**Spraying drone with eight rotors, for field trials**

**Who needs it and why**
- A crop research group builds its own sprayers for trial plots at its outstations, about 40 a year.
- Between spraying seasons the same aircraft carries other experiments, so the spray kit must come off and leave its attachment free.
- Station staff repair it themselves, with hand tools and spares bought anywhere.

**Flight**
- Payload: 48 kg, counting either the filled spray kit or the load that replaces it.
- Hover: 22 minutes with neither kit nor load.
- Supply: 44.4 V, to suit the group's chargers.
- Mass ready to fly, without the kit: 32 kg at most, for a lift by two people.
- With one rotor dead at full load, it must still come down under control.

**Spraying**
- At least 12 litres in the tank. One charge must outlast one filling.
- At least 2 litres a minute at 3 bar.
- Spray points out to at least 1.2 m on each side of the centre.
- The tank must drain without tipping the aircraft.

**Size**
- Ready to fly: within a square of 3.2 m.
- For the van, with propellers off: 1.4 m across and 1.6 m high, standing on its own feet. One person folds it by hand.

**Safety and surroundings**
- No rotor may start while someone is within its reach. The pilot starts and stops it from outside.
- A fault in the starting safeguard must not stop the rotors in flight.
- It works outdoors among dust, wet crops, drifting spray and fertiliser.

**Who makes it**
- A small machining and sheet-metal shop, with two people on assembly.
- It can't lay up carbon composites, and forty a year won't carry hardened moulds.

# The design

## What 76 kg asks of eight rotors

I budget 28 kg for the aircraft with its packs. With 48 kg of payload it takes off at 76 kg, so each rotor lifts 76 × 9.81 / 8 = 93 N. A 600 mm propeller needs about 2.7 N m for that. The direct-drive motor gives 3.3 N m for minutes and 4.5 N m at peak.

Four rotors turn each way. If one dies, the three left that turn its way must make up four shares to hold yaw: 2.7 × 4/3 = 3.6 N m on average. Keeping level takes the hardest-worked to about 3.8. That is under the peak but over the minutes' rating, so it means landing at once, and it needs a ballasted test.

## Choices that fix the layout

| Question | Chosen | Rejected, and why |
|---|---|---|
| Rotor layout | Flat ring, 1,900 across the shafts, 127 between tips | Four stacked pairs need 600 × √2 = 850 propellers for the same disc area, and the lower ones work in the upper ones' wash |
| Arm length | 681 from fold to rotor | Filling the 3.2 m square takes arms of over 1 m. Folded 70° below level, they would strike the floor from a pivot 734 high |
| Fold | Downward | Sideways, a 681 arm crosses its neighbours' pivots, which are 213 apart |
| Packs | Two of 16 Ah | One gives about 14 minutes, even with its 4.3 kg saved |
| Spray points | Boom to 1.4 m | Nozzles under the motors reach only 0.88 m to the side |

## A hub that takes eight bending moments

At the fold a hovering rotor gives 93 × 0.681 = 63 N m. Two 2 mm plates, 44 apart, carry it as a couple. Each arm's root block has two spring pins in each plate, and each pin takes 93 × 0.707 / 0.046 / 2 = 0.7 kN in shear. The screws hold the hub shut and take the lift.

The arm is a 30 × 1.5 tube. At the socket's mouth it sees 93 × 591 / 912 mm³ = 60 MPa, where 7075-T6 yields at about 500 and has a fatigue strength of about 160. Slit collars grip it at both ends, and locating screws fix its length and angle.

## A fold that one person can trust

The pivot lies low, so thrust presses the top of the socket's tongue on the root block. That land sits about 31 above the pivot and takes 63 / 0.031 = 2 kN. An 8 mm ball lock pin holds the arm against downward loads. For 150 N on a pod it sees (150 × 0.681 + 8.5) / 0.038 = 2.9 kN, against a rating of 28 kN.

With the pin out, the arm must not drop on a hand. Disc springs, pressed in by 0.9, squeeze the tongue between two friction washers: 1,190 N × 2 × 0.22 × 0.027 m = 14 N m when wet, against 8.5 N m of arm weight. Pressed in by only 0.7, they would start at 950 N and 11 N m; now that is what is left once the two linings together have lost 0.2. Dry, at a friction of 0.4, the brake takes 26 N m, and a hand on the pod lifts the arm with (26 + 8.5) / 0.681 = 51 N. A heel stops the fold at 75°. With propellers on, the arms are folded only to 55°, where a blade in line with its arm still clears the floor. From there on the pins can be stowed in the root blocks.

## Motor and controller in one pod

The milled mount carries the motor on top and a potted controller in a box below. Propeller wash enters beside the mount, crosses the controller's fins and leaves through the floor. In the motor, one M6 screw clamps cap, shim, bearing inner rings and spacer against the shaft's head. Those faces take the propeller's moment, and the press fit only centres.

## Liquid, packs and cargo on one centre line

The packs lie side by side in a tray under the hub. The tank wraps round them, with a well in its top, and holds about 14 litres. Packs and tank are both centred under the hub, which limits the change of trim as the tank empties.

The tray has its own screws, so the tank comes off and the packs stay. Its four M6 rubber mounts then carry cargo, at 48 × 9.81 / 4 = 118 N each. A nose brings the filler out behind the hub. Strainer, level switch and drain cock screw into the sump.

## Legs and boom share their tubes

The legs splay by 13°, and two rails tie the sides together. For a 2 g landing I take 373 N a leg, so the spreading force at rail height is at most 373 × 162 / 462 = 131 N. Foam pads give 5.5 before a skid tee touches the ground.

Each boom hinges on a crossbar. Two snap-on stays hold it up and brace it fore and aft, and a plunger pins it upright. The bought pump hangs under the rails and feeds four anti-drip nozzles at 0.6 l/min each.

## Current, leads and the right to start

A loaded hover draws about 310 A. Each pack has a 400 A fuse and a 350 A plug, but its cells are rated for 20 C × 16 Ah = 320 A, and with 2 kg of cables the hover takes 310 × (78/76)^1.5 = 322 A. So neither pack is sure to carry it alone; packs of 18 Ah at 20 C would give 360 A. Each arm's branch has its own fuse.

The arm leads pass through nylon bushes and lie in loose turns in the tube, as slack for the fold. A clamp behind each root block keeps the pull off their plugs.

The drives need an enable supply through latching relays. A single relay could stop all the rotors with one failed contact, so the signal board carries four, two in series in each of two parallel branches, each with its own coil drive. If one opens, the other branch carries on; if one sticks shut, its neighbour still breaks the supply. Only the relays' set coils pass the arming plug, so nothing starts without the plug, and a plug that opens in flight stops nothing. The pilot sets and resets the relays by radio.

The flight controller floats on four silicone balls. With 0.2 kg on 3.2 N/mm it bounces at 20 Hz and rocks at 30, well below the rotors' 61 to 94 Hz.

## How forty a year are made

| Pieces | Material | Process, and what it asks |
|---|---|---|
| Hub plates | 7075-T6, 2 mm | Laser cut; pin holes drilled in a shared jig |
| Hub panels, avionics shelf | Phenolic laminate | Routed; reliefs at the tabs' roots |
| Root blocks, arm sockets, mounts, leg blocks, tees, clamps, forks | 6061-T6 | Milled; inside corners rounded for the cutter. Sockets hard anodised for the brake |
| Arms, legs, skids, crossbars, rails, booms, stays | 7075-T6 tube | Sawn, drilled where bolted or located |
| Motor bases, caps, leg sockets, mast foot, knuckles | 6061-T6 | Turned, then milled or drilled |
| Motor shafts | Stainless 303 | Turned; bearing and press seats in one chucking |
| Brake screws | 7075-T6 | Turned |
| Battery tray, pump bracket, box lids | 5052-H32 | Laser cut; tray and bracket bent |
| Avionics carrier | 6061-T6 | Laser cut |
| Controller boxes, wire clamps | PA12 | Powder printed, no tool |
| Cover | ASA | Vacuum-formed over a simple tool; 8° draft |
| Tank | HDPE | Rotationally moulded; even walls, large radii |
| Two circuit boards | FR4 | Etched in layers; heavy copper for power |

Stators, magnet rings, bearings, controllers, propellers, packs, pump, nozzles and avionics are bought. The shop lays up no carbon, and no mould is hardened. Tank, cover, printed pieces and circuit boards go to outside firms. Whether two people can assemble forty a year has to be timed on the first aircraft.

## Building and repairing it

1. Screw blocks and power board to the lower plate, close the hub, tighten it, then drive the 32 spring pins.
2. Hang tray and tank, then bolt on the finished landing gear with its pump.
3. Fit each arm complete, with its pivot, lock pin and brake, and plug it in through the hatch.
4. Add signal board, cover, avionics, booms and hoses; then packs, propellers and, last, the arming plug.

With the avionics, the cover and, for two of the arms, the identity plate lifted off, an arm comes free at one pivot, one lock pin, its brake screw, its wire clamp and its plugs. Four screws, under plugs in the upper plate (one also under the identity plate), free the tank once its feed hose and level lead are off.

## Check against the brief

| Target | Verdict |
|---|---|
| 48 kg payload | Met on torque: 2.8 of 3.3 N m, counting 2 kg of cables over the budget; mounts and lower plate to be load-tested |
| 22 min hover | Missed: 32 Ah × 0.85 / 74 A = 22 min at 28 kg, but about 20 at the 30 kg estimated with its cables. It needs 18 Ah packs of the same size, weight and 20 C rating: at 74 A × (30/28)^1.5 = 82 A they give 36 × 0.85 / 82 A = 22 min, so narrowly that a hover must prove it. If none is sold, will 20 do for the group? |
| 44.4 V | Met: two 44.4 V packs in parallel |
| Kit comes off, attachment left free | Met: four screws free the tank, and its mounts stay on the plate; four more free the pump's bracket, and a pivot bolt each boom, once stays, hoses and leads are off |
| Repair with hand tools and spares bought anywhere | Missed in part: screws are standard, but milled and turned pieces come from the shop, and motor bearings are bonded in. Would a stock of whole motors and shop-made pieces at each outstation do? |
| 32 kg without kit | About 30 kg, from the budget of 28 and an estimated 2 of cables; the first aircraft has to be weighed |
| Landing with one rotor dead | To be tested |
| 12 litres | Met: about 14 |
| Charge outlasts a filling | To be tested: 14 / 2.4 = 6 min of spray, about 10 min of flight |
| 2 l/min at 3 bar | 2.4 by nozzle rating; to be tested with water |
| Spray to 1.2 m | Met: 1.4 m |
| Drains standing | Met: cock under the sump |
| 3.2 m square | Met: 2.89 m over the end nozzles |
| Folded 1.4 × 1.6 m, by hand | Met: 1.18 m across, 1.40 m to the raised booms |
| Remote start; safeguard fault harmless in flight | Missed in part: remote start is met by the circuit, but nothing senses a person within reach, so keeping people clear rests with the pilot. Sensors must keep the relays from being set while anyone is within the rotors' reach, and the rotors must turn as soon as they are set. Once the rotors stop after a landing, the relays must be reset and set anew before they turn again; which kind of sensor sees people among wet crops has to be tested. An open plug stops nothing in flight, and by the circuit no single relay contact or coil drive stops the rotors or keeps them live: to be tested. A stop output of the receiver that sticks on would still reset all four relays, and a check before each flight must find a failed one; how to do both has to be worked out |
| Dust, wet and spray | To be tested |

The aircraft has these weak spots:
- With the full 48 kg, a charge lasts 27.2 Ah / 310 A, about 5 minutes.
- Cables take the aircraft about 2 kg over the budget, which costs about 2 minutes of hover.
- The motors are open for cooling, so they need rinsing after spraying.
- The wet brake falls from 1.7 to 1.3 times the torque it needs once its two linings together have lost 0.2 mm, so its screw has to be tightened by then.

To do next, as the model that follows has no sensors, no relay check, no guard against a stuck stop output and no 18 Ah packs yet:
1. Settle and test the sensors, the relay check and the guard for the stop output. Test the relays with each contact and each coil drive failed in turn, and the brake wet, with new linings and with worn ones. The release waits for all of these.
2. Look for the packs, hover with them, and put both questions to the group. The release waits for packs that reach 22 minutes, or for the group to accept 20, and for its consent on the spares.

design.py (build123d, millimetres) builds the pieces and their assembly, and ends with product, the parts list, where each made piece names the folder of its shop programs. Its other words: bodies: what moves as one, the first standing still; joins: how the copies of a body hold; joints: a tree, each at 0 in the pose drawn; stops: copies that meet at the end of a range; cables: drawn only; order: each copy with the way it comes from, and how far; show: about six seconds of the product at work; carries: the load of its use; yearly: how many are made in a year; spec: the ratings, loads, sizes and flows of such a product; drives: what moves each axis; tools: tool points with their payload; balances: it walks, flies, swims or balances. Part 1 of 4:

FILE: design.py
"""KFTDI-1600 octocopter with its spray kit: eight folding arms, belly tank, skid gear and stayed boom."""

import functools
import math

from build123d import *


# ---------------------------------------------------------------- aircraft
WHEELBASE, HEIGHT, PROP_D = 1900, 960, 600
ARMS = 8
ARM_PITCH = 360 / ARMS
AZIMUTHS = [ARM_PITCH * (k + 0.5) for k in range(ARMS)]
BAYS = [ARM_PITCH * k for k in range(ARMS)]
DIHEDRAL = 5
BLADE_ANGLES = [26, 153, 15, 38, 113, 67, 111, 38]

# ---------------------------------------------------------------- threads: pitch, tap drill, clearance hole
THREAD = {3: (0.5, 2.5, 3.4), 4: (0.7, 3.3, 4.5), 5: (0.8, 4.2, 5.5), 6: (1, 5, 6.6), 8: (1.25, 6.8, 9), 10: (1.5, 8.5, 11)}
RUN_OUT = 3  # pitches of tap drill under a blind thread
LEAD = 0.5  # lead-in chamfer of bores and spigots
SLIP = 0.1  # a clamp's bore over its tube
BOND = 0.2  # a bonded seat over its tube
SLIT = 1.5
PUSH_FIT = 0.04  # plugs are drawn as fitted, so much over their sockets
DOWEL_D, DOWEL_L, DOWEL_IN, DOWEL_SEAT, DOWEL_HOLE = 4, 10, 7, 3.98, 4.03  # ISO 2338, pressed so deep into the mast's foot, or deeper into a leg's socket, and sliding into a hole of the plate
SPRING_PIN_D, SPRING_PIN_L, SPRING_PIN_WALL, SPRING_PIN_TAPER, SPRING_PIN_SLOT, SPRING_PIN_OUT = 4, 16, 0.8, 0.75, 0.5, 1  # ISO 8752, in plain drilled holes; its taper stands out of the plate
TUBE_HOLE = 4.2  # an M4 screw passes a tube

# ---------------------------------------------------------------- hub
LOWER_Z, PLATE_T, GAP = 724, 2, 44
FLOOR_Z = LOWER_Z + PLATE_T
UPPER_Z = FLOOR_Z + GAP
TOP_Z = UPPER_Z + PLATE_T
LOBE_R, LOBE_W, BAY_R, BAY_W, LOBE_ROUND, BAY_ROUND = 270, 52, 237, 96, 4, 40
HATCH_AF = 246  # under the cover
PANEL_R, PANEL_L, PANEL_T, TAB_W, TAB_Y, TAB_PLAY, RELIEF_D = 230, 146, 2, 16, 52, 0.4, 3.2  # tabs
NOTCH_W, NOTCH_H = 22, 32
SPACER_R, SPACER_D, SPACER_TAP = 146, 8, 11
COVER_AF, COVER_RIM_AF, COVER_H, COVER_T, COVER_DRAFT = 256, 290, 43, 2, 8
COVER_CORNER, COVER_EDGE, COVER_FOOT = 20, 6, 4
DECK_Z = TOP_Z + COVER_H
POST_XY, POST_H, POST_D = 66, 60, 8
POST_LUG_R, POST_WAY_D, POST_GROMMET_D = 7, 12, 15  # the posts stand on lugs of the upper plate, and pass the cover in grommets
CARRIER_W, CARRIER_T, CARRIER_BAND, CARRIER_GUSSET = 2 * (POST_XY + POST_LUG_R), 2, 15, 30  # a frame on the posts, under the shelf
CARRIER_Z = TOP_Z + POST_H
# Four hollow silicone balls of 0.8 N/mm carry the shelf's 0.2 kg. It bounces at 20 Hz and rocks at 30, where the rotors hover at 61 to 94
ISOLATOR_XY, ISOLATOR_D, ISOLATOR_H, ISOLATOR_WALL, ISOLATOR_NECK, ISOLATOR_BORE, ISOLATOR_LIP = 54, 15, 11, 1, 8, 5, (12, 1.5)
SHELF_L, SHELF_W, SHELF_T, SHELF_ROUND = 136, 132, 2, 20
SHELF_Z = CARRIER_Z + CARRIER_T + ISOLATOR_H
GLAND_D, GLAND_HOLE, GLAND_L, GLAND_AF, GLAND_H, GLAND_NUT = 16, 16.2, 7, 19, 23, (22, 5)  # M16 x 1.5
GLAND_AT, STOP_GLAND_AT = (20, 92), (-92, -30)  # for the flight controller's trunk and the receiver's stop lead
PLACARD_L, PLACARD_W, PLACARD_T, PLACARD_R, PLACARD_AZ, PLACARD_ROUND = 196, 92, 1.5, 200, 48, 4
TAPE, TAPE_AT = (25, 40, 3), [(-78, 20), (78, 20)]  # hook-and-loop pads under the identity plate
ACCESS_D, BLANK_HEAD, BLANK_DEPTH, BLANK_WALL, BLANK_BARB = 20, (24, 1.5), 8.7, 1.2, 0.4  # plugged holes over the tank's screws
MAST_AT, MAST_D, MAST_WALL, MAST_SEAT = (-180, 35), 12, 1, 14
FOOT_D, FOOT_T, FOOT_BOSS_D, FOOT_H = 28, 5, 18, 34
FOOT_DOWEL = 8  # from the mast's axis; it keeps the compass's heading
PUCK_D, PUCK_H, PUCK_NECK_D, PUCK_NECK_H, PUCK_SEAT = 80, 20, 30, 14, 12
MAST_L = HEIGHT - PUCK_H - PUCK_NECK_H + PUCK_SEAT - TOP_Z - MAST_SEAT
CONTROLLER, CONTROLLER_AT = (56, 80, 20), (18, -12)
RECEIVER, RECEIVER_AT = (36, 56, 16), (-35, -20)
REGULATOR, REGULATOR_R, REGULATOR_BAYS = (36, 50, 14), 122, (0, 270)  # two power modules on the lower plate
BUZZER, BUZZER_AT, BUZZER_HOLE = (30, 14, 10), (165, -3), 3
MODEM, MODEM_AT, MODEM_AZ, WHIP_D, WHIP_L = (40, 28, 26), (-187, -72), -40, 9, 240
LAMP_AT, LAMP_D, LAMP_H, LAMP_CAP_D, LAMP_CAP_H, LAMP_STUD = (30, 207), 18, 36, 26, 9, 9
DROP_WAY, DROP_WAY_D, DROP_BORE, DROP_OD, GROMMET_LIP = (-150, 152), 16, 12, 21, 2  # pump and sensor leads leave the hub here

# ---------------------------------------------------------------- supply
BOARD_AF, BOARD_T, BOARD_POST_D, BOARD_POST_H, BOARD_POST_R = 170, 4, 6, 10, 82
BOARD_Z = FLOOR_Z + BOARD_POST_H
POLE_R, POLE_PITCH, POLE_BODY, POLE_BACK, POLE_HOLE = 70, 13, (24, 11, 11), 5, 4.2  # each arm's two single-pole outlets
BULLET, SLEEVE = (7, 10), (10, 22)  # 7 mm bullet contact and its plug's sleeve, which passes the arm's bushes: diameter, length
POLE_MOUTH = POLE_R - POLE_BACK + POLE_BODY[0]
TERMINAL_X, TERMINAL_Y, TERMINAL_W, TERMINAL_H, TERMINAL_HOLE = 14, 12.5, 20, 26, 8.2  # plus toward +x; each block has a seat and a spigot for each pack's wire
PIN_PLAY, PIN_L = 0.3, 5.5
AUX_R, AUX_BAYS, AUX, AUX_PITCH, AUX_HOLE = 66, (*REGULATOR_BAYS, 90), (6, 11, 18), 5, 1.8  # XT30 outlets: both power modules, pump
JUNCTION_W, JUNCTION_T, JUNCTION_ROUND = 126, 2, 5  # the signal board stands over the distribution board
RELAY, RELAYS = (14, 9, 5), [(x, y) for x in (-12, 12) for y in (-8, 8)]  # under the signal board, a branch of two on each side
STACK_AF, STACK_H, STACK_STUD = 5.5, 35, 8
# where its latching sockets stand: each arm's at the edge beside a corner; pump, flow meter and level switch at the rear
PORT_EDGE, ARM_PORT_ASIDE, TRUNK_PORT, STOP_PORT, ARMING_PORT = 54, 30, (20, -10), (-15, -36), (-54, 0)
SPRAY_PORTS = [(x, PORT_EDGE) for x in (-13, 0, 13)]
SOCKET, SOCKET_EARS, SOCKET_SCREW, SOCKET_MOUTH, SOCKET_POLE = (30, 38, 20), (50, 12, 6), 20, (16, 32, 12), 9  # QS12
PLUG = (20, 36, 20)
PACK_SOCKETS = [(-185, 34), (-185, -34)]  # both the same way round, so that any pack suits either bay; 32 stay between the plugs for fingers
ARMING_AT, ARMING_FLANGE, ARMING_L, ARMING_THREAD, ARMING_MOUTH = (-38, 88), (20, 4), 15, (12, 1, 8.5), 9  # M12 A-coded, IEC 61076-2-101: the plug is screwed in
ARMING_RING, ARMING_GRIP, ARMING_LOOP = (20, 6), (19, 16), (28, 50, 9)  # loop: width, height, cord
PACK, PACK_ROUND, PACK_EDGE, PACK_GAP = (220, 140, 88), 6, 3, 3  # a cased 12S 16 Ah pack: 710 Wh in 2.7 litres and 4.3 kg
PACK_Y = (PACK[1] + PACK_GAP) / 2
PACK_LEADS, PACK_LEADS_UP = 13, 14  # apart, at the middle of the pack's end
HANDLE, HANDLE_BAR, HANDLE_UP = (32, 60), 7, 70  # on the pack's end: reach, width
TRAY_T, TRAY_BEND, TRAY_W, TRAY_RIM, TRAY_DROP, TRAY_SCREW = 1.5, 1.5, 292, 326, 99, (88, 155)
TRAY_X, RAMP_X, RAMP_L, RAMP_ANGLE, STOP_H, TRAY_FLOOR_W = (-100, 106), -150, 27, 20, 30, 280  # the walls' ends; the floor runs on to a ramp and an end stop
FLOOR_WINDOW, FLOOR_WINDOW_X, WINDOW_ROUND = (70, 112), (-32, 50), 12  # under each pack
WALL_WINDOW, WALL_WINDOW_X, WALL_WINDOW_UP = (44, 64), (-44, 12, 68), 50
TRAY_Z = LOWER_Z - TRAY_DROP
GUARD, GUARD_Y = (200, 20, 6), (35, 108)  # foam strips keep the packs off the screw heads; 3.5 stay free for swelling
STRAP_W, STRAP_T, STRAP_UP, STRAP_WEB, STRAP_SLOT, BUCKLE = 25, 1.2, 44, 8, (3, 27), (10, 40, 30)
PACK_WIRE, ARM_WIRE, PHASE_WIRE, TRUNK, STOP_LEAD, SMALL_LEAD, SIGNAL, LOOM_D = 10.5, 5, 4, 7, 5, 3, 2, 8  # outside diameters
TIE_W, TIE_T, TIE_HEAD = 3.6, 1.2, (4.6, 6.4, 6.2)
LEG_TIES, RAIL_TIES, MAST_TIE = (215, 380), (-190, -120), DECK_Z + 30  # down the rear left leg, along the rear rail, up the mast

# ---------------------------------------------------------------- arm fold; the block's origin is the pivot
FOLD_R, FOLD_RANGE, PIVOT_UP, AXIS_UP = 278, 75, 8, 14
PIVOT_Z = FLOOR_Z + PIVOT_UP
WALL_X = LOBE_R - FOLD_R
BLOCK_L, BLOCK_W, BLOCK_GAP, CHEEK_R = 36, 40, 26, 8
CHEEK_TIP, CHEEK_CREST, CHEEK_FALL = (37, 10), (27.5, 39), (14, 4)  # the cheeks rise from this corner to a crest round the lock pin, and fall to the plate between these x
BLOCK_SCREWS = [(x, y) for x in (-37.5, -14.5) for y in (-14, 14)]
# Two spring pins in each plate take the arm's moment as shear, 1.1 kN each at full thrust. They are driven from outside once the hub is shut on its screws,
# and give by 0.2 to the holes' places; to lift the plate they are punched on into the block's side pockets
BLOCK_PINS = [(WALL_X - BLOCK_L / 2, y) for y in (-14.5, 14.5)]
BLOCK_TAP, BLOCK_POCKET, WAY_D = 10, (26, 19, 5.5), 18
SIDE_POCKET, SIDE_POCKET_X, SIDE_POCKET_DEPTH = (25, 16, 5.5), -28.5, 8.5
PIVOT_D, PIVOT_THREAD, PIVOT_NECK, PIVOT_HEAD, PIVOT_WASHER = 6, 9.5, (3.86, 2.4), (10, 4.5), (15, 5.3, 2)  # ISO 7379 with M5, DIN 7349
PIN_HOLE = 6.1  # reamed, for pivots
BUSH_WALL, BUSH_LIP, BLOCK_BUSH_L, SOCKET_BUSH_L = 1, 3, BLOCK_L, 44  # nylon bushes line the wires' ways
# Behind each block a clamp grips the arm's leads, so that no fold pulls on their plugs. Its screws are worked from above the plate;
# slackened, they drop the jaw by 6, and the plugs pass
GRIP_X, GRIP_UP, GRIP_L, GRIP_W, GRIP_SCREW_Y, GRIP_SQUEEZE, JAW_H, JAW_NUT_IN = -54, 16, 10, 30, 10.5, 0.4, 7, 4
LOOP_ROOM_AT, LOOP_ROOM_R = (-14, 15.5), 13  # the tongue's end is hollowed round the wires: only the land above them meets the wall
SHOULDER_X, SOCKET_FLOOR, SOCKET_END = 39, 43, 90
CHEEK_T = (BLOCK_W - BLOCK_GAP) / 2
# A ball lock pin through both cheeks and the tongue holds the arm spread: 150 N on the pod put 2.9 kN on it, in double shear.
# With the arm folded by 55 degrees or more, it is stowed in the cheeks. At 55 a blade in line with its arm still clears the floor
LOCK_R, LOCK_ANGLE, LOCK_D, LOCK_HOLE, LOCK_FREES, LOCK_TRAVEL, FOLD_WITH_BLADES = 38, 55, 8, 8.1, 42, 50, 55
LOCK_TIP, LOCK_BALL, LOCK_SHOULDER, LOCK_HANDLE, LOCK_BUTTON, LOCK_HUMP = 8, 3, (12, 2.5), (22, 15), (8, 4), 8.5
# Below it, disc springs in a hollow screw squeeze the tongue between two friction washers with 1190 N. Wet, at a friction of 0.22, they brake with 14 N m,
# where the arm's weight gives 8.5, and so keep it up against its stop. Wear of 0.2 leaves 950 N and 11 N m, and the screw takes it up
BRAKE_R, BRAKE_ANGLE, BRAKE_PLAY, BRAKE_WASHER, BRAKE_BORE = 27, 7, 0.5, (12.5, 4, 3), 12.7
BRAKE_D, BRAKE_PITCH, BRAKE_L, BRAKE_HEX = 16, 1, 10, (10, 4)
DISC_OD, DISC_ID, DISC_T, DISC_CONE, DISC_PAIRS, DISC_SQUEEZE = 12.5, 6.2, 0.7, 0.3, 4, 0.9  # DIN 2093 A, nested in twos, at three quarters of their travel
DISC_FREE = DISC_PAIRS * (2 * DISC_T + DISC_CONE)
DISC_FITTED = DISC_FREE - DISC_SQUEEZE
TONGUE_W, TONGUE_TOP, HEEL_R = BLOCK_GAP - 2 * BRAKE_PLAY, 21, 7.7

# ---------------------------------------------------------------- slit collars of socket and mount
ARM_D, ARM_WALL = 30, 1.5
COLLAR_D, KEEL, KEEL_W, EAR_W, EAR_OUT, EAR_L, EAR_SCREW, COLLAR_FILLET = 35, 19, 9, 14, 31, 16, 26, 8.5
SAW_D, SAW_IN, SAW_RUN = 63, 13, 30  # the slit ends in the saw's arc
LOCATE_IN = 30  # locating screw, from the collar's mouth

# ---------------------------------------------------------------- pod; its origin is where the motor's axis meets the arm's
MOUNT_X, MOUNT_W, MOUNT_H, MOUNT_ROUND, MOUNT_WALL, MOUNT_ROOF = (-48, 60), 48, 38, 4, 2, 4
MOUNT_END, FENCE = -110, (3, 8)  # a fence across the outer end guards the bell: thickness, height
ROOF_SEAT, ROOF_THIN = 20, 2  # beyond the motor's screws the roof is thinner
MOUNT_FLOOR, MOUNT_WAY_D = -52, 24  # the tube's seat
POD_SCREWS, POD_BOSS_R, POD_FILLET, POD_TAP = [(x, y) for x in (-43, 55) for y in (-19, 19)], 3.5, 5.5, 8
BOX_X, BOX_W, BOX_H, BOX_WALL, BOX_ROUND, LID_T = (-68, 63), 60, 40, 1.2, 3, 1.5
BOX_POST_D, BOX_POST_BORE, BOX_SEAT = 9.5, 6.5, 4
# The propeller's wash enters the box on both sides of the mount, crosses the controller's fins and leaves by slots in the floor.
# The controller's case also lies on the lid, and the lid on the mount, in thermal paste: about 2 W/K in all, for 50 W
VENTS, VENT, VENT_PITCH = 9, (6, 24), 9
ESC, ESC_X, ESC_FINS, ESC_SCREWS, ESC_IN_X, ESC_OUT_X = (80, 38, 18), 6, (14, 1.5, 18), [(18, -14), (18, 14)], -26, -13  # fins: count, thickness, depth
LID_WINDOW, LID_WINDOW_W = (-45, -6), 24  # the leads pass here, and water drains past the controller's lower end

# ---------------------------------------------------------------- motor, from the mount's top face
MOTOR_D, MOTOR_H, MOTOR_PCD, PILOT_D, PILOT_H = 80, 38, 40, 28, 6
BASE_D, BASE_T, STEM_D, STEM_H, STEP_D, STEM_BORE = 76, 6, 30, 29, 34, 21
COOL_R, CAP_COOL_D, BASE_COOL_D, COOL_HOLES, BASE_COOL_ANGLES = 28.5, 14, 12, 8, range(60, 301, 30)
PHASE_R, PHASE_WAY_D, PHASE_LIP, PHASE_PLAY = 27, 16, 1.5, 0.5  # a bush in the base, loose in the mount; its bore of 14 passes a plug of 9.5 beside two wires
BEARING_D, BEARING_OD, BEARING_W, INNER_RING_OD, SEAL_ID, SEAL_OD, SEAL_IN = 12, 24, 6, 15.8, 16.3, 20.5, 0.3  # 6901
# The outer rings are bonded with a retaining compound for 175 C, while a wave washer, 2 high when free, preloads the upper one with 30 N
SEAT_D, JOURNAL_D, BEARING_SPAN = BEARING_OD + 0.02, BEARING_D - 0.01, 25
WAVE_OD, WAVE_ID, WAVE_T, WAVE_H = 23.6, 20.6, 0.3, 1.2
# An M6 screw in the shaft's end clamps cap, shim, both inner rings and their spacer against the shaft's head with 4.5 kN; the spacer's collar keeps it in line for the shaft
DISTANCE_D, DISTANCE_BORE, DISTANCE_COLLAR_D, DISTANCE_COLLAR_Z = 16, BEARING_D + SLIP, STEM_BORE - 0.6, (14, 16)
STATOR_D, STATOR_Z, STATOR_H, SLOTS, COIL_OVER = 72, 10.5, 18, 24, 3
RING_ID, RING_Z, RING_H, MAGNETS, MAGNET = 77, 8, 27, 28, (2, 6.5)
CAP_UNDER, CAP_TOP, CAP_HUB_D, SPIGOT_PLAY = 32.5, 36.5, 34, 0.03  # each finished rotor is balanced to G6.3 with dabs of putty, which aren't drawn
SHAFT_HEAD_D, SHAFT_HEAD_H, CAP_BORE, SHAFT_PRESS = 16, 2, 13, 0.03  # the press centres the cap over 9.5; the clamp takes the propeller's moment, and no torque passes
SHAFT_END, SHAFT_TAP, SHAFT_HOLLOW = 0.5 - PILOT_H, 12, 48  # it ends inside the lower ring, so that the washer bears on that
SHIM = (18, 0.5)  # DIN 988
CAP_HUB_Z, CAP_NOSE_D, CAP_NOSE_Z = STEM_H + 1.5, 19, BEARING_SPAN - PILOT_H + BEARING_W + SHIM[1]  # the cap's nose reaches into the stem
PROP_HUB_D, PROP_HUB_H, PROP_BORE, PROP_SCREW_R, WASHER_D, WASHER_T, WASHER_EDGE = 38, 10, 10, 12, 36, 3, 1
# blade rows: radius, chord, pitch angle, thickness, sweep back
BLADE = [(12, 20, 0, 8, 0), (26, 24, 8, 8, 0), (48, 36, 19, 6.5, 0), (78, 50, 19, 5.5, 1), (115, 54, 15.5, 5, 1), (165, 48, 11, 4, 1),
         (220, 37, 8.5, 3, 2), (265, 26, 7, 2.2, 4), (290, 17, 6.5, 1.6, 6), (PROP_D / 2, 8, 6, 1.2, 8)]
PROP_UP = MOUNT_H / 2 + MOTOR_H + PROP_HUB_H / 2
POD_X = round((WHEELBASE / 2 - FOLD_R + (AXIS_UP + PROP_UP) * math.sin(math.radians(DIHEDRAL))) / math.cos(math.radians(DIHEDRAL)))
ARM_L = POD_X + MOUNT_FLOOR - SOCKET_FLOOR - 1  # clear of the mount's floor, so that the locating screws set the length
# From the clamp to the socket's floor the leads run in a braided sleeve, which isn't drawn; it slides in the socket's bush.
COIL_R, COIL_TURNS, COIL_X = 9, 4, (110, POD_X - 130)  # in the tube they lie in loose turns, which pay out and take back 23 of their 55 of slack at a fold

# ---------------------------------------------------------------- landing gear
LEG_X, LEG_Y, SPLAY, LEG_D, LEG_WALL = 170, 210, 13, 25, 1.2
LEG_R, LEG_AZ = math.hypot(LEG_X, LEG_Y), math.degrees(math.atan2(LEG_Y, LEG_X))
LEG_AZIMUTHS = [LEG_AZ, 180 - LEG_AZ, 180 + LEG_AZ, -LEG_AZ]
EAR_R = 20  # the lower plate's ears
LEG_BLOCK = [(-78, 0), (13, 0), (13, 14), (-12, 14), (-47, 32), (-47, GAP), (-78, GAP)]  # side outline
LEG_BLOCK_W, LEG_BLOCK_SCREWS = 18, (-71, -54)
LEG_POCKET, LEG_POCKET_DEPTH, LEG_POCKET_ROUND = [(-74, 14), (-50, 14), (-45, 5), (-19, 5), (-19, 12), (-54, 30), (-74, 30)], 6, 3.5  # in both sides
CUP_HEAD_D, CUP_D, CUP_FLOOR, CUP_L = 34, 30, 16, 66
CUP_DOWEL, CUP_DOWEL_IN = -11, 8.2  # along x from the leg bolt; it sets the way of the splay, and ends under the leg block
SKID_D, SKID_WALL, SKID_L, PAD_D, PAD_L, PAD_END, PAD_SQUEEZE = 20, 1, 700, 40, 122, 6, 2  # the pads give 5.5 before a tee touches the ground
BAR_D, BAR_WALL, BAR_Z, RAIL_Y, STAY_Z = 16, 1, 262, 62, 435
# tees: tube through the ring, the ring's radius, its width, the nose's diameter, the tube in the nose, the nose's length
LEG_TEE = (LEG_D, 15.5, 30, 21, BAR_D, 24)
RAIL_TEE = (BAR_D, 11, 22, 21, BAR_D, 22)
SKID_TEE = (SKID_D, 14.5, 30, 28.5, LEG_D, 28)
TEE_EAR_W, TEE_EAR_L, TEE_SCREW_OUT, TEE_FILLET = 12, 12, 7.5, 5.5
CROSS_BOLT_IN = 13  # from the tube's end: legs and crossbars are bolted in their tees, so that the gear comes apart
STAY_CLAMP_W, STAY_CLAMP_OUT, STAY_CLAMP_TURN = 16, 24, 72  # turned so that its stud stands square to the stay
LEG_SPAN = (LOWER_Z - PAD_D / 2) / math.cos(math.radians(SPLAY))
LEG_L = round(LEG_SPAN - CUP_FLOOR - SKID_TEE[1], 1)
BAR_X = LEG_X + (LOWER_Z - BAR_Z) * math.tan(math.radians(SPLAY))
SKID_X = LEG_X + LEG_SPAN * math.sin(math.radians(SPLAY))
CROSSBAR_L = 2 * (LEG_Y - LEG_TEE[1])
RAIL_L = round(2 * (BAR_X - RAIL_TEE[1]), 1)

# ---------------------------------------------------------------- boom
BOOM_RISE, BOOM_RANGE, BOOM_L, PLUG_DEPTH = 4, 90, 1075, 11
FORK_R, FORK_W, FORK_GAP, FORK_PIVOT = 11, 25, 12, 30
KNUCKLE_D, KNUCKLE_SHOULDER, KNUCKLE_FLOOR, KNUCKLE_END, KNUCKLE_PLAY = 22, 28, 32, 60, 0.2  # the hinge's inside
LATCH_UP, LATCH_LUG_R, NOTCH_D = 18, 9, 5.2  # an index plunger over the pivot drops through the tongue of the raised boom
PLUNGER_D, PLUNGER_PITCH, PLUNGER_L, PLUNGER_PIN, PLUNGER_TRAVEL, PLUNGER_HEX, PLUNGER_KNOB, PLUNGER_NUT = 10, 1, 17, 5, 5, (13, 6), (21, 20), (16, 5)
NOZZLE_X, SWEEP = (586, BOOM_L + KNUCKLE_FLOOR - 18), 170  # along the boom from its pivot; the tube's run along it from a nozzle to where it meets the boom
BOOM_TIES = (220, NOZZLE_X[0] - SWEEP, NOZZLE_X[0] + SWEEP, NOZZLE_X[1] - SWEEP)
HANGER_W, HANGER_FOOT_W, HANGER_L, HANGER_Z, HANGER_WAIST, HANGER_ROUND = 30, 16, 26, (-20, 21), 8, 2
HANGER_UP, HANGER_SCREW_X, FACET_ANGLE, FACET_DEPTH = 14.5, -7.5, 19, 5  # on the facets the studs stand square to their stays
NOZZLE_STUD, NOZZLE_NUT, NOZZLE_DROP, NOZZLE_PORT_Z, NOZZLE_PORT_L, NOZZLE_VALVE_Z, NOZZLE_VALVE_DIP = 14, (13, 4), 88, 10, 56, 38, 25
NOZZLE_Z = HANGER_Z[0] - NOZZLE_NUT[1]
STAY_D, STAY_WALL, LINK_D, LINK_L, LINK_FLOOR, LINK_EYE_D, LINK_T = 7, 0.5, 10, 42, 12, 14, 9
BALL_D, BALL_UP, STUD_L, STUD_HEX = 8, 9, 10.2, (7, 2)  # DIN 71803 ball stud, M5

# ---------------------------------------------------------------- tank and pump
TANK_W, TANK_L, TANK_TOP, TANK_BELT, TANK_ROUND, TANK_WALL, TANK_TAPER = 320, 450, 706, 574, 45, 3, 3
TANK_EDGE, BELT_EDGE, FLUTES, FLUTE_R, FLUTE_DEPTH = 12, 20, (-75, 75), 45, 5
SUMP, SUMP_Z, SUMP_ROUND = (150, 140), 508, 25
WELL_X, WELL_W, WELL_Z, WELL_ROUND, WELL_EDGE = 120, TRAY_W + 14, TRAY_Z - 6, 14, 7  # room for the packs
TANK_MOUNTS, BOSS_D, BOSS_FLANGE_D, BOSS_H = [(x, y) for x in (-95, 95) for y in (-180, 180)], 18, 30, 13
DAMPER_D, DAMPER_LIP, DAMPER_HOLE, DAMPER_BORE, LARGE_WASHER = 22, 5, 12, 6.2, (18, 6.4, 1.6)
NOSE_W, NOSE_END, NOSE_Z, NOSE_SLOPE, NOSE_DRAFT, NOSE_ROUND, NOSE_BLEND = 86, 325, 615, 30, 1.5, 32, 10  # a nose carries the filler out behind the hub
FILLER_AT, FILLER_D, FILLER_BORE, FILLER_FLANGE_D, FILLER_TOP = (0, 280), 48, 40, 60, 730
FILLER_PITCH, FILLER_THREAD, CAP_D, CAP_H = 4, 14, 58, 19
LEVEL_X, DRAIN_X = 0, -39  # strainer, level switch and drain cock each screw into a boss under the sump
PORT_D, PORT_PITCH, PORT_IN, PORT_HEX, PORT_BOSS, PORT_FLANGE = 21, 1.814, 11, (24, 6), (28, 12), (34, 4)  # G1/2
SCREEN_D, SCREEN_H, COCK_D, COCK_L, COCK_BALL, COCK_STEM, COCK_GRIP = 17, 60, 22, 22, 13, 5, (26, 6, 9)
PORT_Z = SUMP_Z - PORT_BOSS[1]
PUMP_X, PUMP_Z, PUMP_MOTOR, PUMP_HEAD, PUMP_FEET = 16, 224, (50, 62), (46, 60, 62), [(x, y) for x in (-14, 14) for y in (-20, 20)]
PUMP_TAP, METER_D, METER_L, BARB_L, FEED_WAY = 10, 30, 30, 18, 6
BRACKET_L, BRACKET_W, BRACKET_RIM, BRACKET_BOLT_X = 46, 84, 168, 15
BAND_W, BAND_T, BAND_BEND, BAND_SCREW, BAND_END = 12, 0.8, 1.5, 14.5, 20.5  # P-clips hold the bracket under the rails
LINER_T, LINER_W, LINER_RUN, LINER_ARC = 1.5, 14.4, 7, 294
BAND_AXIS, BAND_LEGS = BAR_D / 2 + LINER_T + BAND_T, 2 * BAND_T + 0.2
FEED_D, FEED_BORE, BARB_GRIP, HOSE_CLIP, HOSE_D, PORT_DEPTH = 12, 8, 14, (6, 0.6), 8, 14  # the clear hoses, their clips and ports
OUTLET_X = PUMP_X + PUMP_HEAD[0] / 2  # over the pump's inlet

UP, DOWN = (Align.CENTER, Align.CENTER, Align.MIN), (Align.CENTER, Align.CENTER, Align.MAX)
FROM_LEFT = (Align.MIN, Align.CENTER)
CUT = Mode.SUBTRACT


# ================================================================ features
def turned(point, angle):
    """A point of the plane, turned about the origin."""
    c, s = math.cos(math.radians(angle)), math.sin(math.radians(angle))
    return (point[0] * c - point[1] * s, point[0] * s + point[1] * c)


def ring_of(radius, angles):
    return [turned((radius, 0), a) for a in angles]


def facing(origin, normal):
    return Plane(origin=origin, z_dir=normal)


def bore(d, depth, lead=0):
    """A hole down from each current location, with a chamfer at its mouth."""
    Cylinder(d / 2, depth, align=DOWN, mode=CUT)
    if lead:
        Cone(d / 2, d / 2 + lead, lead, align=DOWN, mode=CUT)


def tapped(d, depth):
    """A blind thread, with its tap drill running on."""
    pitch, core, _ = THREAD[d]
    bore(d, depth)
    bore(core, depth + RUN_OUT * pitch)


def dowel_seat(depth=DOWEL_IN):
    """A reamed hole, with its drill running on."""
    bore(DOWEL_SEAT, depth)
    bore(DOWEL_D - 0.2, depth + 0.6)


def hexagon(across, height, z=0):
    with BuildSketch(Plane.XY.offset(z)) as outline:
        RegularPolygon(across / 2, 6, major_radius=False)
    extrude(outline.sketch, height)


def clear(d):
    return THREAD[d][2]


def holes(points, d):
    with Locations(*points):
        Circle(d / 2, mode=CUT)


def corners(sketch, test):
    return [v for v in sketch.vertices() if test(v)]


def half_section(points):
    """The face that is revolved about z, from its (radius, z) corners."""
    with BuildSketch(Plane.XZ) as section:
        Polygon(*points, align=None)
    return section.sketch


def make_turned(points):
    with BuildPart() as piece:
        revolve(half_section(points), Axis.Z)
    return piece.part


def make_tube(d, wall, length, bolts=()):
    """A length of tube along x from 0, cross-drilled along z for its bolts."""
    with BuildPart() as tube:
        with BuildSketch(Plane.YZ):
            Circle(d / 2)
            Circle(d / 2 - wall, mode=CUT)
        extrude(amount=length)
        for x in bolts:
            with Locations((x, 0, d / 2)):
                bore(TUBE_HOLE, d)
    return tube.part


def make_flat(sketch, thickness):
    with BuildPart() as flat:
        extrude(sketch, thickness, dir=(0, 0, 1))
    return flat.part


def make_case(size, radius=3):
    """The case of a bought module, standing on z = 0."""
    with BuildPart() as case:
        Box(*size, align=UP)
        fillet(case.edges().filter_by(Axis.Z), radius)
        chamfer(case.edges().group_by(Axis.Z)[-1], LEAD)
    return case.part


# ================================================================ hub
def star_outline(ears=False):
    points = []
    for azimuth, bay in zip(AZIMUTHS, BAYS):
        points += [turned((BAY_R, s * BAY_W / 2), bay) for s in (-1, 1)] + [turned((LOBE_R, s * LOBE_W / 2), azimuth) for s in (-1, 1)]
    with BuildSketch() as star:
        Polygon(*points, align=None)
        fillet(corners(star, lambda v: math.hypot(v.X, v.Y) < LOBE_R), BAY_ROUND)
        fillet(corners(star, lambda v: math.hypot(v.X, v.Y) > LOBE_R + 1), LOBE_ROUND)
        for azimuth in LEG_AZIMUTHS if ears else []:
            SlotCenterPoint(turned((BAY_R, 0), azimuth), turned((LEG_R, 0), azimuth), 2 * EAR_R)
    return star.sketch


BLOCK_HOLES = [turned((FOLD_R + x, y), a) for a in AZIMUTHS for x, y in BLOCK_SCREWS]
LEG_BLOCK_HOLES = [turned((LEG_R + x, 0), a) for a in LEG_AZIMUTHS for x in LEG_BLOCK_SCREWS]
SPACERS = ring_of(SPACER_R, AZIMUTHS)
TRAY_HOLES = [(sx * TRAY_SCREW[0], sy * TRAY_SCREW[1]) for sx in (-1, 1) for sy in (-1, 1)]  # each under a spacer of its own
BOARD_POSTS = ring_of(BOARD_POST_R, BAYS[1::2])
LEG_TOPS = ring_of(LEG_R, LEG_AZIMUTHS)
POSTS, ISOLATORS = ([(sx * xy, sy * xy) for sx in (-1, 1) for sy in (-1, 1)] for xy in (POST_XY, ISOLATOR_XY))
PACK_SOCKET_HOLES = [(x + s * SOCKET_SCREW, y) for x, y in PACK_SOCKETS for s in (-1, 1)]
HUB_PINS = [turned((FOLD_R + x, y), a) for a in AZIMUTHS for x, y in BLOCK_PINS]
LOWER_DOWELS = [(x + CUP_DOWEL * math.copysign(1, x), y) for x, y in LEG_TOPS]
UPPER_DOWELS = [(MAST_AT[0] + FOOT_DOWEL, MAST_AT[1])]
ARM_PORTS = [turned((PORT_EDGE, (-1) ** k * ARM_PORT_ASIDE), 90 * ((k + 1) // 2)) for k in range(ARMS)]
SUPPLY_PORTS = ring_of(PORT_EDGE, REGULATOR_BAYS)
TERMINAL_AT = [(sx * TERMINAL_X, sy * TERMINAL_Y) for sx in (1, -1) for sy in (1, -1)]
PLUG_CUTOUT = (PLUG[0] + 2, PLUG[1] + 2, 3)


def hub_plate_holes():
    """What both plates have: screws of blocks and spacers, and the panels' slots."""
    holes(BLOCK_HOLES + LEG_BLOCK_HOLES + SPACERS + TRAY_HOLES, clear(4))
    for bay in BAYS:
        with Locations(*[turned((PANEL_R, s * TAB_Y), bay) for s in (-1, 1)]):
            Rectangle(PANEL_T + TAB_PLAY, TAB_W + TAB_PLAY, rotation=bay, mode=CUT)


def lower_plate_flat():
    with BuildSketch() as flat:
        add(star_outline(ears=True))
        hub_plate_holes()
        holes(LEG_TOPS, clear(8))
        holes(TANK_MOUNTS, DAMPER_HOLE)
        holes(BOARD_POSTS + PACK_SOCKET_HOLES, clear(3))
        holes([DROP_WAY], DROP_WAY_D + SLIP)  # the grommet asks for 0 to 0.2 over its size
        with Locations(*PACK_SOCKETS):
            RectangleRounded(*PLUG_CUTOUT, mode=CUT)
    return flat.sketch


def hatch_outline():
    """The opening under the cover, with a lug for each post; the distribution board passes between them."""
    with BuildSketch() as hatch:
        add(octagon(HATCH_AF, COVER_CORNER))
        with GridLocations(2 * (POST_XY - POST_LUG_R) + HATCH_AF / 2, 2 * (POST_XY - POST_LUG_R) + HATCH_AF / 2, 2, 2):
            RectangleRounded(HATCH_AF / 2, HATCH_AF / 2, POST_LUG_R, mode=CUT)
    return hatch.sketch


GRIP_HOLES = [turned((FOLD_R + GRIP_X, s * GRIP_SCREW_Y), a) for a in AZIMUTHS for s in (-1, 1)]


def upper_plate_flat():
    with BuildSketch() as flat:
        add(star_outline())
        hub_plate_holes()
        add(hatch_outline(), mode=CUT)
        holes([MAST_AT, LAMP_AT, *POSTS], clear(4))
        holes(GRIP_HOLES, clear(3))
        holes(TANK_MOUNTS, ACCESS_D)
    return flat.sketch


def make_hub_plate(flat, dowels):
    with BuildPart() as plate:
        extrude(flat, PLATE_T, dir=(0, 0, 1))
        with Locations(*[(x, y, PLATE_T) for x, y in dowels]):
            bore(DOWEL_HOLE, PLATE_T)
        with Locations(*[(x, y, PLATE_T) for x, y in HUB_PINS]):
            bore(SPRING_PIN_D, PLATE_T)
    return plate.part


def make_lower_plate():
    return make_hub_plate(lower_plate_flat(), LOWER_DOWELS)


def make_upper_plate():
    return make_hub_plate(upper_plate_flat(), UPPER_DOWELS)


def panel_flat(notched=False):
    """x along the panel, y up from the lower plate."""
    with BuildSketch() as flat:
        with Locations((0, GAP / 2)):
            Rectangle(PANEL_L, GAP - TAB_PLAY)
        with Locations((-TAB_Y, GAP / 2), (TAB_Y, GAP / 2)):
            Rectangle(TAB_W, GAP + 2 * PLATE_T)
        with Locations((-TAB_Y, GAP / 2), (TAB_Y, GAP / 2)), GridLocations(TAB_W + RELIEF_D, GAP - TAB_PLAY, 2, 2):
            Circle(RELIEF_D / 2, mode=CUT)  # room for the cutter at the tabs' roots
        if notched:  # the leg block passes here
            with Locations((PANEL_R * math.tan(math.radians(LEG_AZ - ARM_PITCH)), 0)):
                RectangleRounded(NOTCH_W, 2 * NOTCH_H, 2, mode=CUT)
    return flat.sketch


def make_side_panel():
    return make_flat(panel_flat(), PANEL_T)


def make_leg_panel():
    return make_flat(panel_flat(notched=True), PANEL_T)


def make_spacer():
    r = SPACER_D / 2
    with BuildPart() as spacer:
        revolve(half_section([(0, 0), (r - LEAD, 0), (r, LEAD), (r, GAP - LEAD), (r - LEAD, GAP), (0, GAP)]), Axis.Z)
        with Locations(facing((0, 0, GAP), (0, 0, 1)), facing((0, 0, 0), (0, 0, -1))):
            tapped(4, SPACER_TAP)
    return spacer.part


def octagon(across, radius, z=0):
    with BuildSketch(Plane.XY.offset(z)) as outline:
        RegularPolygon(across / 2, ARMS, major_radius=False, rotation=ARM_PITCH / 2)
        fillet(outline.vertices(), radius)
    return outline.sketch


def cover_form(inset, base, reach):
    """The cover's outer face moved in by inset, as a solid on a slab from base, reach across."""
    lean = math.tan(math.radians(COVER_DRAFT))
    side = inset / math.cos(math.radians(COVER_DRAFT))
    low, high = COVER_T - inset, COVER_H - inset
    with BuildPart() as form:
        loft([octagon(COVER_AF - 2 * (side + z * lean), COVER_CORNER - side - z * lean, z) for z in (low, high)], ruled=True)
        extrude(octagon(reach, COVER_CORNER, base), low - base)
        fillet(form.edges().group_by(Axis.Z)[-1], COVER_EDGE - inset)
        foot = [e for e in form.edges().filter_by_position(Axis.Z, low - 0.01, low + 0.01) if e.center().length < COVER_AF / 2 + 14]
        fillet(foot, COVER_FOOT + inset)
    return form.part


def make_cover():
    with BuildPart() as cover:
        add(cover_form(0, -COVER_T / 2, COVER_RIM_AF))
        add(cover_form(COVER_T, -COVER_T, COVER_RIM_AF + 20), mode=CUT)
        with BuildSketch():
            for points, d in ((SPACERS, clear(4)), (POSTS, POST_WAY_D + SLIP), ([GLAND_AT, STOP_GLAND_AT, ARMING_AT], GLAND_HOLE)):
                with Locations(*points):
                    Circle(d / 2)
        extrude(amount=COVER_H, mode=CUT)
    return cover.part


def carrier_flat():
    with BuildSketch() as window:
        Rectangle(CARRIER_W - 2 * CARRIER_BAND, CARRIER_W - 2 * CARRIER_BAND)
        chamfer(window.vertices(), CARRIER_GUSSET)
        fillet(window.vertices(), POST_LUG_R)
    with BuildSketch() as flat:
        RectangleRounded(CARRIER_W, CARRIER_W, POST_LUG_R)
        add(window.sketch, mode=CUT)
        holes(POSTS, clear(4))
        holes(ISOLATORS, ISOLATOR_NECK)
    return flat.sketch


def make_avionics_carrier():
    return make_flat(carrier_flat(), CARRIER_T)


def make_shelf_isolator():
    """A hollow ball that stands on z = 0; its two necks button into carrier and shelf."""
    neck, way, lip, middle = ISOLATOR_NECK / 2, ISOLATOR_BORE / 2, ISOLATOR_LIP[0] / 2, ISOLATOR_H / 2
    end = -CARRIER_T - ISOLATOR_LIP[1]
    lower = [(lip, 0), (neck, 0), (neck, -CARRIER_T), (lip, -CARRIER_T), (lip - ISOLATOR_WALL, end), (way, end), (way, ISOLATOR_WALL), (lip - ISOLATOR_WALL / 2, ISOLATOR_WALL)]
    upper = [(r, ISOLATOR_H - z) for r, z in lower]
    with BuildPart() as isolator:
        with BuildSketch(Plane.XZ):
            with BuildLine():
                Polyline(*lower)
                Polyline(*upper)
                ThreePointArc(lower[0], (ISOLATOR_D / 2, middle), upper[0])
                ThreePointArc(lower[-1], (ISOLATOR_D / 2 - ISOLATOR_WALL, middle), upper[-1])
            make_face()
        revolve(axis=Axis.Z)
    return isolator.part


def shelf_flat():
    with BuildSketch() as flat:
        RectangleRounded(SHELF_L, SHELF_W, SHELF_ROUND)
        holes(ISOLATORS, ISOLATOR_NECK)
    return flat.sketch


def make_avionics_shelf():
    return make_flat(shelf_flat(), SHELF_T)


def placard_flat():
    with BuildSketch() as flat:
        RectangleRounded(PLACARD_L, PLACARD_W, PLACARD_ROUND)
    return flat.sketch


def make_identity_plate():
    return make_flat(placard_flat(), PLACARD_T)


MAST_FOOT = [(0, 0), (FOOT_D / 2, 0), (FOOT_D / 2, FOOT_T), (FOOT_BOSS_D / 2, 2 * FOOT_T), (FOOT_BOSS_D / 2, FOOT_H - LEAD), (FOOT_BOSS_D / 2 - LEAD, FOOT_H), (0, FOOT_H)]


def make_mast_foot():
    with BuildPart() as foot:
        revolve(half_section(MAST_FOOT), Axis.Z)
        with Locations((0, 0, FOOT_H)):
            bore(MAST_D + BOND, FOOT_H - MAST_SEAT, LEAD)
        with Locations(facing((0, 0, 0), (0, 0, -1))):
            bore(4, MAST_SEAT)
        with Locations(facing((FOOT_DOWEL, 0, 0), (0, 0, -1))):
            dowel_seat()
    return foot.part


def make_mast():
    return make_tube(MAST_D, MAST_WALL, MAST_L)


def board_flat():
    with BuildSketch() as flat:
        RegularPolygon(BOARD_AF / 2, ARMS, major_radius=False)
        holes(BOARD_POSTS, 3.2)
        holes(TERMINAL_AT, TERMINAL_HOLE)
        holes([turned((AUX_R, s * AUX_PITCH / 2), bay) for bay in AUX_BAYS for s in (-1, 1)], AUX_HOLE)
        holes([turned((POLE_R, s * POLE_PITCH / 2), a) for a in AZIMUTHS for s in (-1, 1)], POLE_HOLE)
    return flat.sketch


def make_distribution_board():
    return make_flat(board_flat(), BOARD_T)


def junction_flat():
    with BuildSketch() as flat:
        RectangleRounded(JUNCTION_W, JUNCTION_W, JUNCTION_ROUND)
        holes(BOARD_POSTS, 3.2)
    return flat.sketch


def make_signal_junction():
    return make_flat(junction_flat(), JUNCTION_T)


def hat_section(width, rim, drop, z=0):
    """A bent channel across y: its floor's underside at z, its flanges' tops drop higher."""
    t, outer = TRAY_T, TRAY_BEND + TRAY_T
    half = [(0, z), (width / 2, z), (width / 2, z + drop - t), (rim / 2, z + drop - t), (rim / 2, z + drop), (width / 2 - t, z + drop), (width / 2 - t, z + t), (0, z + t)]
    with BuildSketch() as section:
        Polygon(*half[1:-1], *[(-y, h) for y, h in half[-2:0:-1]], align=None)
        for points, radius in (((half[1], half[5]), outer), ((half[2], half[6]), TRAY_BEND)):
            fillet(corners(section, lambda v: any(math.dist((abs(v.X), v.Y), p) < 0.01 for p in points)), radius)
    return Plane.YZ * section.sketch


STRAP_SLOT_X = TRAY_X[0] + STRAP_WEB + STRAP_SLOT[0] / 2


def floor_windows():
    with BuildSketch() as windows:
        with Locations(*[(x, s * PACK_Y) for x in FLOOR_WINDOW_X for s in (-1, 1)]):
            RectangleRounded(*FLOOR_WINDOW, WINDOW_ROUND)
    return windows.sketch


def make_battery_tray():
    """The packs slide in from -x, up the ramp and against the end stop; the strap closes the mouth."""
    middle, stop = TRAY_T / 2, (PACK[0] + TRAY_T) / 2
    dx, dz = turned((-RAMP_L, 0), RAMP_ANGLE)
    with BuildPart() as tray:
        with BuildLine(Plane.XZ) as floor:
            FilletPolyline((stop, STOP_H), (stop, middle), (RAMP_X, middle), (RAMP_X + dx, middle + dz), radius=TRAY_BEND + middle)
        with BuildSketch(Plane.XY.offset(STOP_H)):
            with Locations((stop, 0)):
                Rectangle(TRAY_T, TRAY_FLOOR_W)
        sweep(path=floor.line)
        extrude(Pos(TRAY_X[0], 0) * hat_section(TRAY_W, TRAY_RIM, TRAY_DROP), TRAY_X[1] - TRAY_X[0], dir=(1, 0, 0))
        with Locations(*[(x, y, TRAY_DROP) for x, y in TRAY_HOLES]):
            bore(clear(4), TRAY_T)
        with BuildSketch(Plane.XZ):
            with Locations((STRAP_SLOT_X, STRAP_UP)):
                SlotOverall(STRAP_SLOT[1] + STRAP_SLOT[0], STRAP_SLOT[0], rotation=90)
            with Locations(*[(x, WALL_WINDOW_UP) for x in WALL_WINDOW_X]):
                SlotOverall(WALL_WINDOW[1], WALL_WINDOW[0], rotation=90)
        extrude(amount=TRAY_W / 2, both=True, mode=CUT)
        extrude(floor_windows(), TRAY_T, dir=(0, 0, 1), mode=CUT)
    return tray.part


# ================================================================ arm
LOCK_AT, BRAKE_AT = turned((LOCK_R, 0), LOCK_ANGLE), turned((BRAKE_R, 0), BRAKE_ANGLE)


def block_side():
    """The root block seen along the pivot."""
    back, top = WALL_X - BLOCK_L, GAP - PIVOT_UP
    with BuildSketch() as side:
        Polygon((back, -PIVOT_UP), (CHEEK_TIP[0], -PIVOT_UP), CHEEK_TIP, CHEEK_CREST, (CHEEK_FALL[0], CHEEK_CREST[1]), (CHEEK_FALL[1], top), (back, top), align=None)
        fillet(corners(side, lambda v: v.X > 0), CHEEK_R)
    return side.sketch


def side_pocket():
    with BuildSketch() as pocket:
        with Locations((SIDE_POCKET_X, GAP / 2 - PIVOT_UP)):
            RectangleRounded(*SIDE_POCKET)
    return pocket.sketch


def make_root_block():
    faces = (-PIVOT_UP, GAP - PIVOT_UP)
    with BuildPart() as block:
        extrude(Plane.XZ * block_side(), BLOCK_W / 2, both=True)
        with BuildSketch(Plane.XY.offset(-PIVOT_UP)):
            with Locations((WALL_X, 0)):
                Rectangle(CHEEK_TIP[0] - WALL_X, BLOCK_GAP, align=FROM_LEFT)
            with Locations((WALL_X - BLOCK_L / 2, 0)):
                RectangleRounded(*BLOCK_POCKET)
        extrude(amount=PIVOT_UP + CHEEK_CREST[1], mode=CUT)
        with Locations(facing((WALL_X, 0, AXIS_UP), (1, 0, 0))):
            bore(WAY_D, BLOCK_L, LEAD)
        for s in (-1, 1):
            extrude(Plane.XZ.offset(s * BLOCK_W / 2) * side_pocket(), SIDE_POCKET_DEPTH, dir=(0, s, 0), mode=CUT)
            for (x, z), d in (((0, 0), PIN_HOLE), (LOCK_AT, LOCK_HOLE)):
                with Locations(facing((x, s * BLOCK_W / 2, z), (0, s, 0))):
                    bore(d, CHEEK_T, LEAD)
        with Locations(facing((BRAKE_AT[0], -BLOCK_W / 2, BRAKE_AT[1]), (0, -1, 0))):
            bore(BRAKE_D, CHEEK_T)  # tapped
            bore(BRAKE_BORE, (BLOCK_W + TONGUE_W) / 2 + BRAKE_WASHER[2])  # the far friction washer's seat
        with Locations(*[facing((x, y, z), (0, 0, z)) for x, y in BLOCK_SCREWS for z in faces]):
            tapped(4, BLOCK_TAP)
        with Locations(*[(x, y, faces[1]) for x, y in BLOCK_PINS]):
            bore(SPRING_PIN_D, GAP)
    return block.part


BRAKE_MOUTH = 2 * BRAKE_PLAY  # from the tongue

BRAKE_DEPTH = BRAKE_WASHER[2] + DISC_FITTED - BRAKE_MOUTH
BRAKE_OUTSIDE = [(BRAKE_D / 2 - LEAD, 0), (BRAKE_D / 2, LEAD), (BRAKE_D / 2, BRAKE_L - LEAD), (BRAKE_D / 2 - LEAD, BRAKE_L)]


def make_brake_screw():
    """A threaded cup with its mouth on z = 0; it guides the disc springs and the near friction washer."""
    with BuildPart() as screw:
        revolve(half_section([(0, 0), *BRAKE_OUTSIDE, (0, BRAKE_L)]), Axis.Z)
        hexagon(*BRAKE_HEX, BRAKE_L)
        with Locations(facing((0, 0, 0), (0, 0, -1))):
            bore(BRAKE_BORE, BRAKE_DEPTH)
    return screw.part


def make_grip_half(low, high):
    """One jaw of a wire clamp. The leads run along x, and the jaws shut on z = 0."""
    with BuildPart() as half:
        with BuildSketch(Plane.XY.offset(low)):
            RectangleRounded(GRIP_L, GRIP_W, 2)
            holes([(0, -GRIP_SCREW_Y), (0, GRIP_SCREW_Y)], clear(3))
        extrude(amount=high - low)
        with BuildSketch(Plane.YZ):
            SlotOverall(2 * ARM_WIRE, ARM_WIRE - GRIP_SQUEEZE)
            with Locations((0, (ARM_WIRE - GRIP_SQUEEZE) / 2)):
                Circle(SIGNAL / 2)
        extrude(amount=GRIP_L, both=True, mode=CUT)
        with BuildSketch(Plane.YZ.offset(-GRIP_L / 2), Plane.YZ.offset(GRIP_L / 2 - 1)):  # the seat is eased at both ends
            SlotOverall(2 * ARM_WIRE + 2, ARM_WIRE + 2)
        extrude(amount=1, mode=CUT)
    return half.part


def make_wire_saddle():
    return make_grip_half(0, GAP - PIVOT_UP - GRIP_UP)


def make_wire_jaw():
    with BuildPart() as jaw:
        add(make_grip_half(-JAW_H, 0))
        with BuildSketch(Plane.XY.offset(-JAW_H)), GridLocations(0, 2 * GRIP_SCREW_Y, 1, 2):  # pockets keep the nuts from turning
            RegularPolygon((LOCK_NUT[3][0] + 2 * SLIP) / 2, 6, major_radius=False)
        extrude(amount=JAW_NUT_IN, mode=CUT)
    return jaw.part


def collar_section():
    """A slit collar seen along its tube: ears toward +x, the locating screw's flat toward -y."""
    r = COLLAR_D / 2
    reach = math.hypot(KEEL_W / 2, KEEL)
    tangent = math.degrees(math.atan2(KEEL_W / 2, KEEL) + math.acos(r / reach))
    with BuildSketch() as section:
        Circle(r)
        Rectangle(EAR_OUT, EAR_W, align=FROM_LEFT)
        fillet(corners(section, lambda v: 0 < v.X < r and abs(abs(v.Y) - EAR_W / 2) < 0.01), COLLAR_FILLET)
        Polygon((0, 0), turned((0, -r), -tangent), (-KEEL_W / 2, -KEEL), (KEEL_W / 2, -KEEL), turned((0, -r), tangent), align=None)
    return section.sketch


def ear_relief(length):
    """What is cut from the ears behind the lug: x from the collar's mouth inward, y toward the ears."""
    with BuildSketch() as relief:
        with Locations((EAR_L, KEEL)):
            Rectangle(length - EAR_L, EAR_OUT, align=Align.MIN)
        fillet(relief.vertices().group_by(Axis.Y)[0], POD_FILLET)
    return relief.sketch


def make_collar(length, run_on=0):
    """A collar along x from its mouth at 0: ears toward +y, the clamp screw and the locating screw from -z. The ears' relief may run on past its end."""
    with BuildPart() as collar:
        extrude(Plane.YZ * collar_section(), length)
        extrude(ear_relief(length + run_on), COLLAR_D, both=True, mode=CUT)
        with BuildSketch():
            with Locations((0, SAW_IN + SAW_D / 2)):
                SlotCenterToCenter(2 * SAW_RUN, SAW_D)
        extrude(amount=SLIT / 2, both=True, mode=CUT)
        with Locations(facing((EAR_L / 2, EAR_SCREW, -EAR_W / 2), (0, 0, -1))):
            bore(clear(4), EAR_W / 2)
            bore(4, EAR_W)
        with Locations(facing((LOCATE_IN, 0, -KEEL), (0, 0, -1))):
            bore(4, KEEL)
    return collar.part


SOCKET_COLLAR = Location(Plane((SOCKET_END, 0, 0), x_dir=(-1, 0, 0), z_dir=(0, -1, 0)))  # ears down, screws from +y
MOUNT_COLLAR = Pos(MOUNT_END, 0, 0)  # ears toward +y, screws from below


def on_tongue(point, folded=0):
    """Where a point beside the root block's pivot lies on the socket, when the arm is folded by so much."""
    x, z = turned(point, folded - DIHEDRAL)
    return (x, z - AXIS_UP)


TONGUE_PIVOT, TONGUE_LOCK = on_tongue((0, 0)), on_tongue(LOCK_AT)


def tongue_side():
    """The hump over the lock pin, the land that thrust presses on the block, the round about the pivot, and the heel that ends the fold."""
    rise = (TONGUE_TOP + AXIS_UP + WALL_X * math.sin(math.radians(DIHEDRAL))) / math.cos(math.radians(DIHEDRAL))
    ease = math.degrees(math.acos(-HEEL_R / WALL_X))
    stop = [on_tongue((WALL_X, rise)), on_tongue((WALL_X, AXIS_UP / 2)), on_tongue(turned((-HEEL_R, 0), -ease))]
    heel = [on_tongue(turned((-HEEL_R, 0), FOLD_RANGE)), on_tongue((WALL_X, -3), FOLD_RANGE), on_tongue((WALL_X, -PIVOT_UP), FOLD_RANGE)]
    with BuildSketch() as side:
        with BuildLine():
            Polyline(*heel, (SHOULDER_X, -KEEL), (SHOULDER_X, KEEL), (TONGUE_LOCK[0], TONGUE_LOCK[1] + LOCK_HUMP), *stop)
            RadiusArc(stop[-1], heel[0], -HEEL_R)
        make_face()
        fillet(side.vertices().sort_by(Axis.Y)[-1], LOCK_HUMP)
        with Locations(on_tongue(LOOP_ROOM_AT)):
            Circle(LOOP_ROOM_R, mode=CUT)
    return side.sketch


def make_arm_socket():
    with BuildPart() as socket:
        extrude(Plane.XZ * tongue_side(), TONGUE_W / 2, both=True)
        add(SOCKET_COLLAR * make_collar(SOCKET_END - SHOULDER_X, POD_FILLET))
        with Locations(facing((SOCKET_END, 0, 0), (1, 0, 0))):
            bore(ARM_D + SLIP, SOCKET_END - SOCKET_FLOOR, LEAD)
            bore(WAY_D, 2 * SOCKET_END)
        for (x, z), d in ((TONGUE_PIVOT, PIN_HOLE), (TONGUE_LOCK, LOCK_HOLE)):
            with Locations(facing((x, TONGUE_W / 2, z), (0, 1, 0))):
                bore(d, TONGUE_W, LEAD)
    return socket.part


ARM_HOLES = [((SOCKET_END - LOCATE_IN - SOCKET_FLOOR, ARM_D / 2, 0), (0, 1, 0)), ((POD_X + MOUNT_END + LOCATE_IN - SOCKET_FLOOR, 0, -ARM_D / 2), (0, 0, -1))]


def make_arm_tube():
    with BuildPart() as tube:
        add(make_tube(ARM_D, ARM_WALL, ARM_L))
        with Locations(*[facing(at, out) for at, out in ARM_HOLES]):
            bore(TUBE_HOLE, ARM_D / 2)
    return tube.part


MOUNT_MID, MOUNT_L = sum(MOUNT_X) / 2, MOUNT_X[1] - MOUNT_X[0]
BOX_MID, BOX_L = sum(BOX_X) / 2, BOX_X[1] - BOX_X[0]
MOTOR_HOLES = ring_of(MOTOR_PCD / 2, (45, 135, 225, 315))
COOL_PLACES = ring_of(COOL_R, [360 * k / COOL_HOLES for k in range(COOL_HOLES)])
BASE_COOL_PLACES = ring_of(COOL_R, BASE_COOL_ANGLES)
PROP_HOLES = [(0, -PROP_SCREW_R), (0, PROP_SCREW_R)]


def mount_outline():
    with BuildSketch() as outline:
        with Locations((MOUNT_MID, 0)):
            RectangleRounded(MOUNT_L, MOUNT_W, MOUNT_ROUND)
        with Locations((MOUNT_X[0], 0)):  # the collar's end is square
            Rectangle(MOUNT_L / 2, MOUNT_W, align=FROM_LEFT)
    return outline.sketch


def mount_pocket():
    """Two crossed rounded bays, which leave a boss in each corner."""
    (x0, y), (x1, _) = POD_SCREWS[1], POD_SCREWS[3]
    with BuildSketch() as pocket:
        with Locations((MOUNT_MID, 0)):
            RectangleRounded(MOUNT_L - 2 * MOUNT_WALL, 2 * (y - POD_BOSS_R), POD_FILLET)
            RectangleRounded(x1 - x0 - 2 * POD_BOSS_R, MOUNT_W - 2 * MOUNT_WALL, POD_FILLET)
    return pocket.sketch
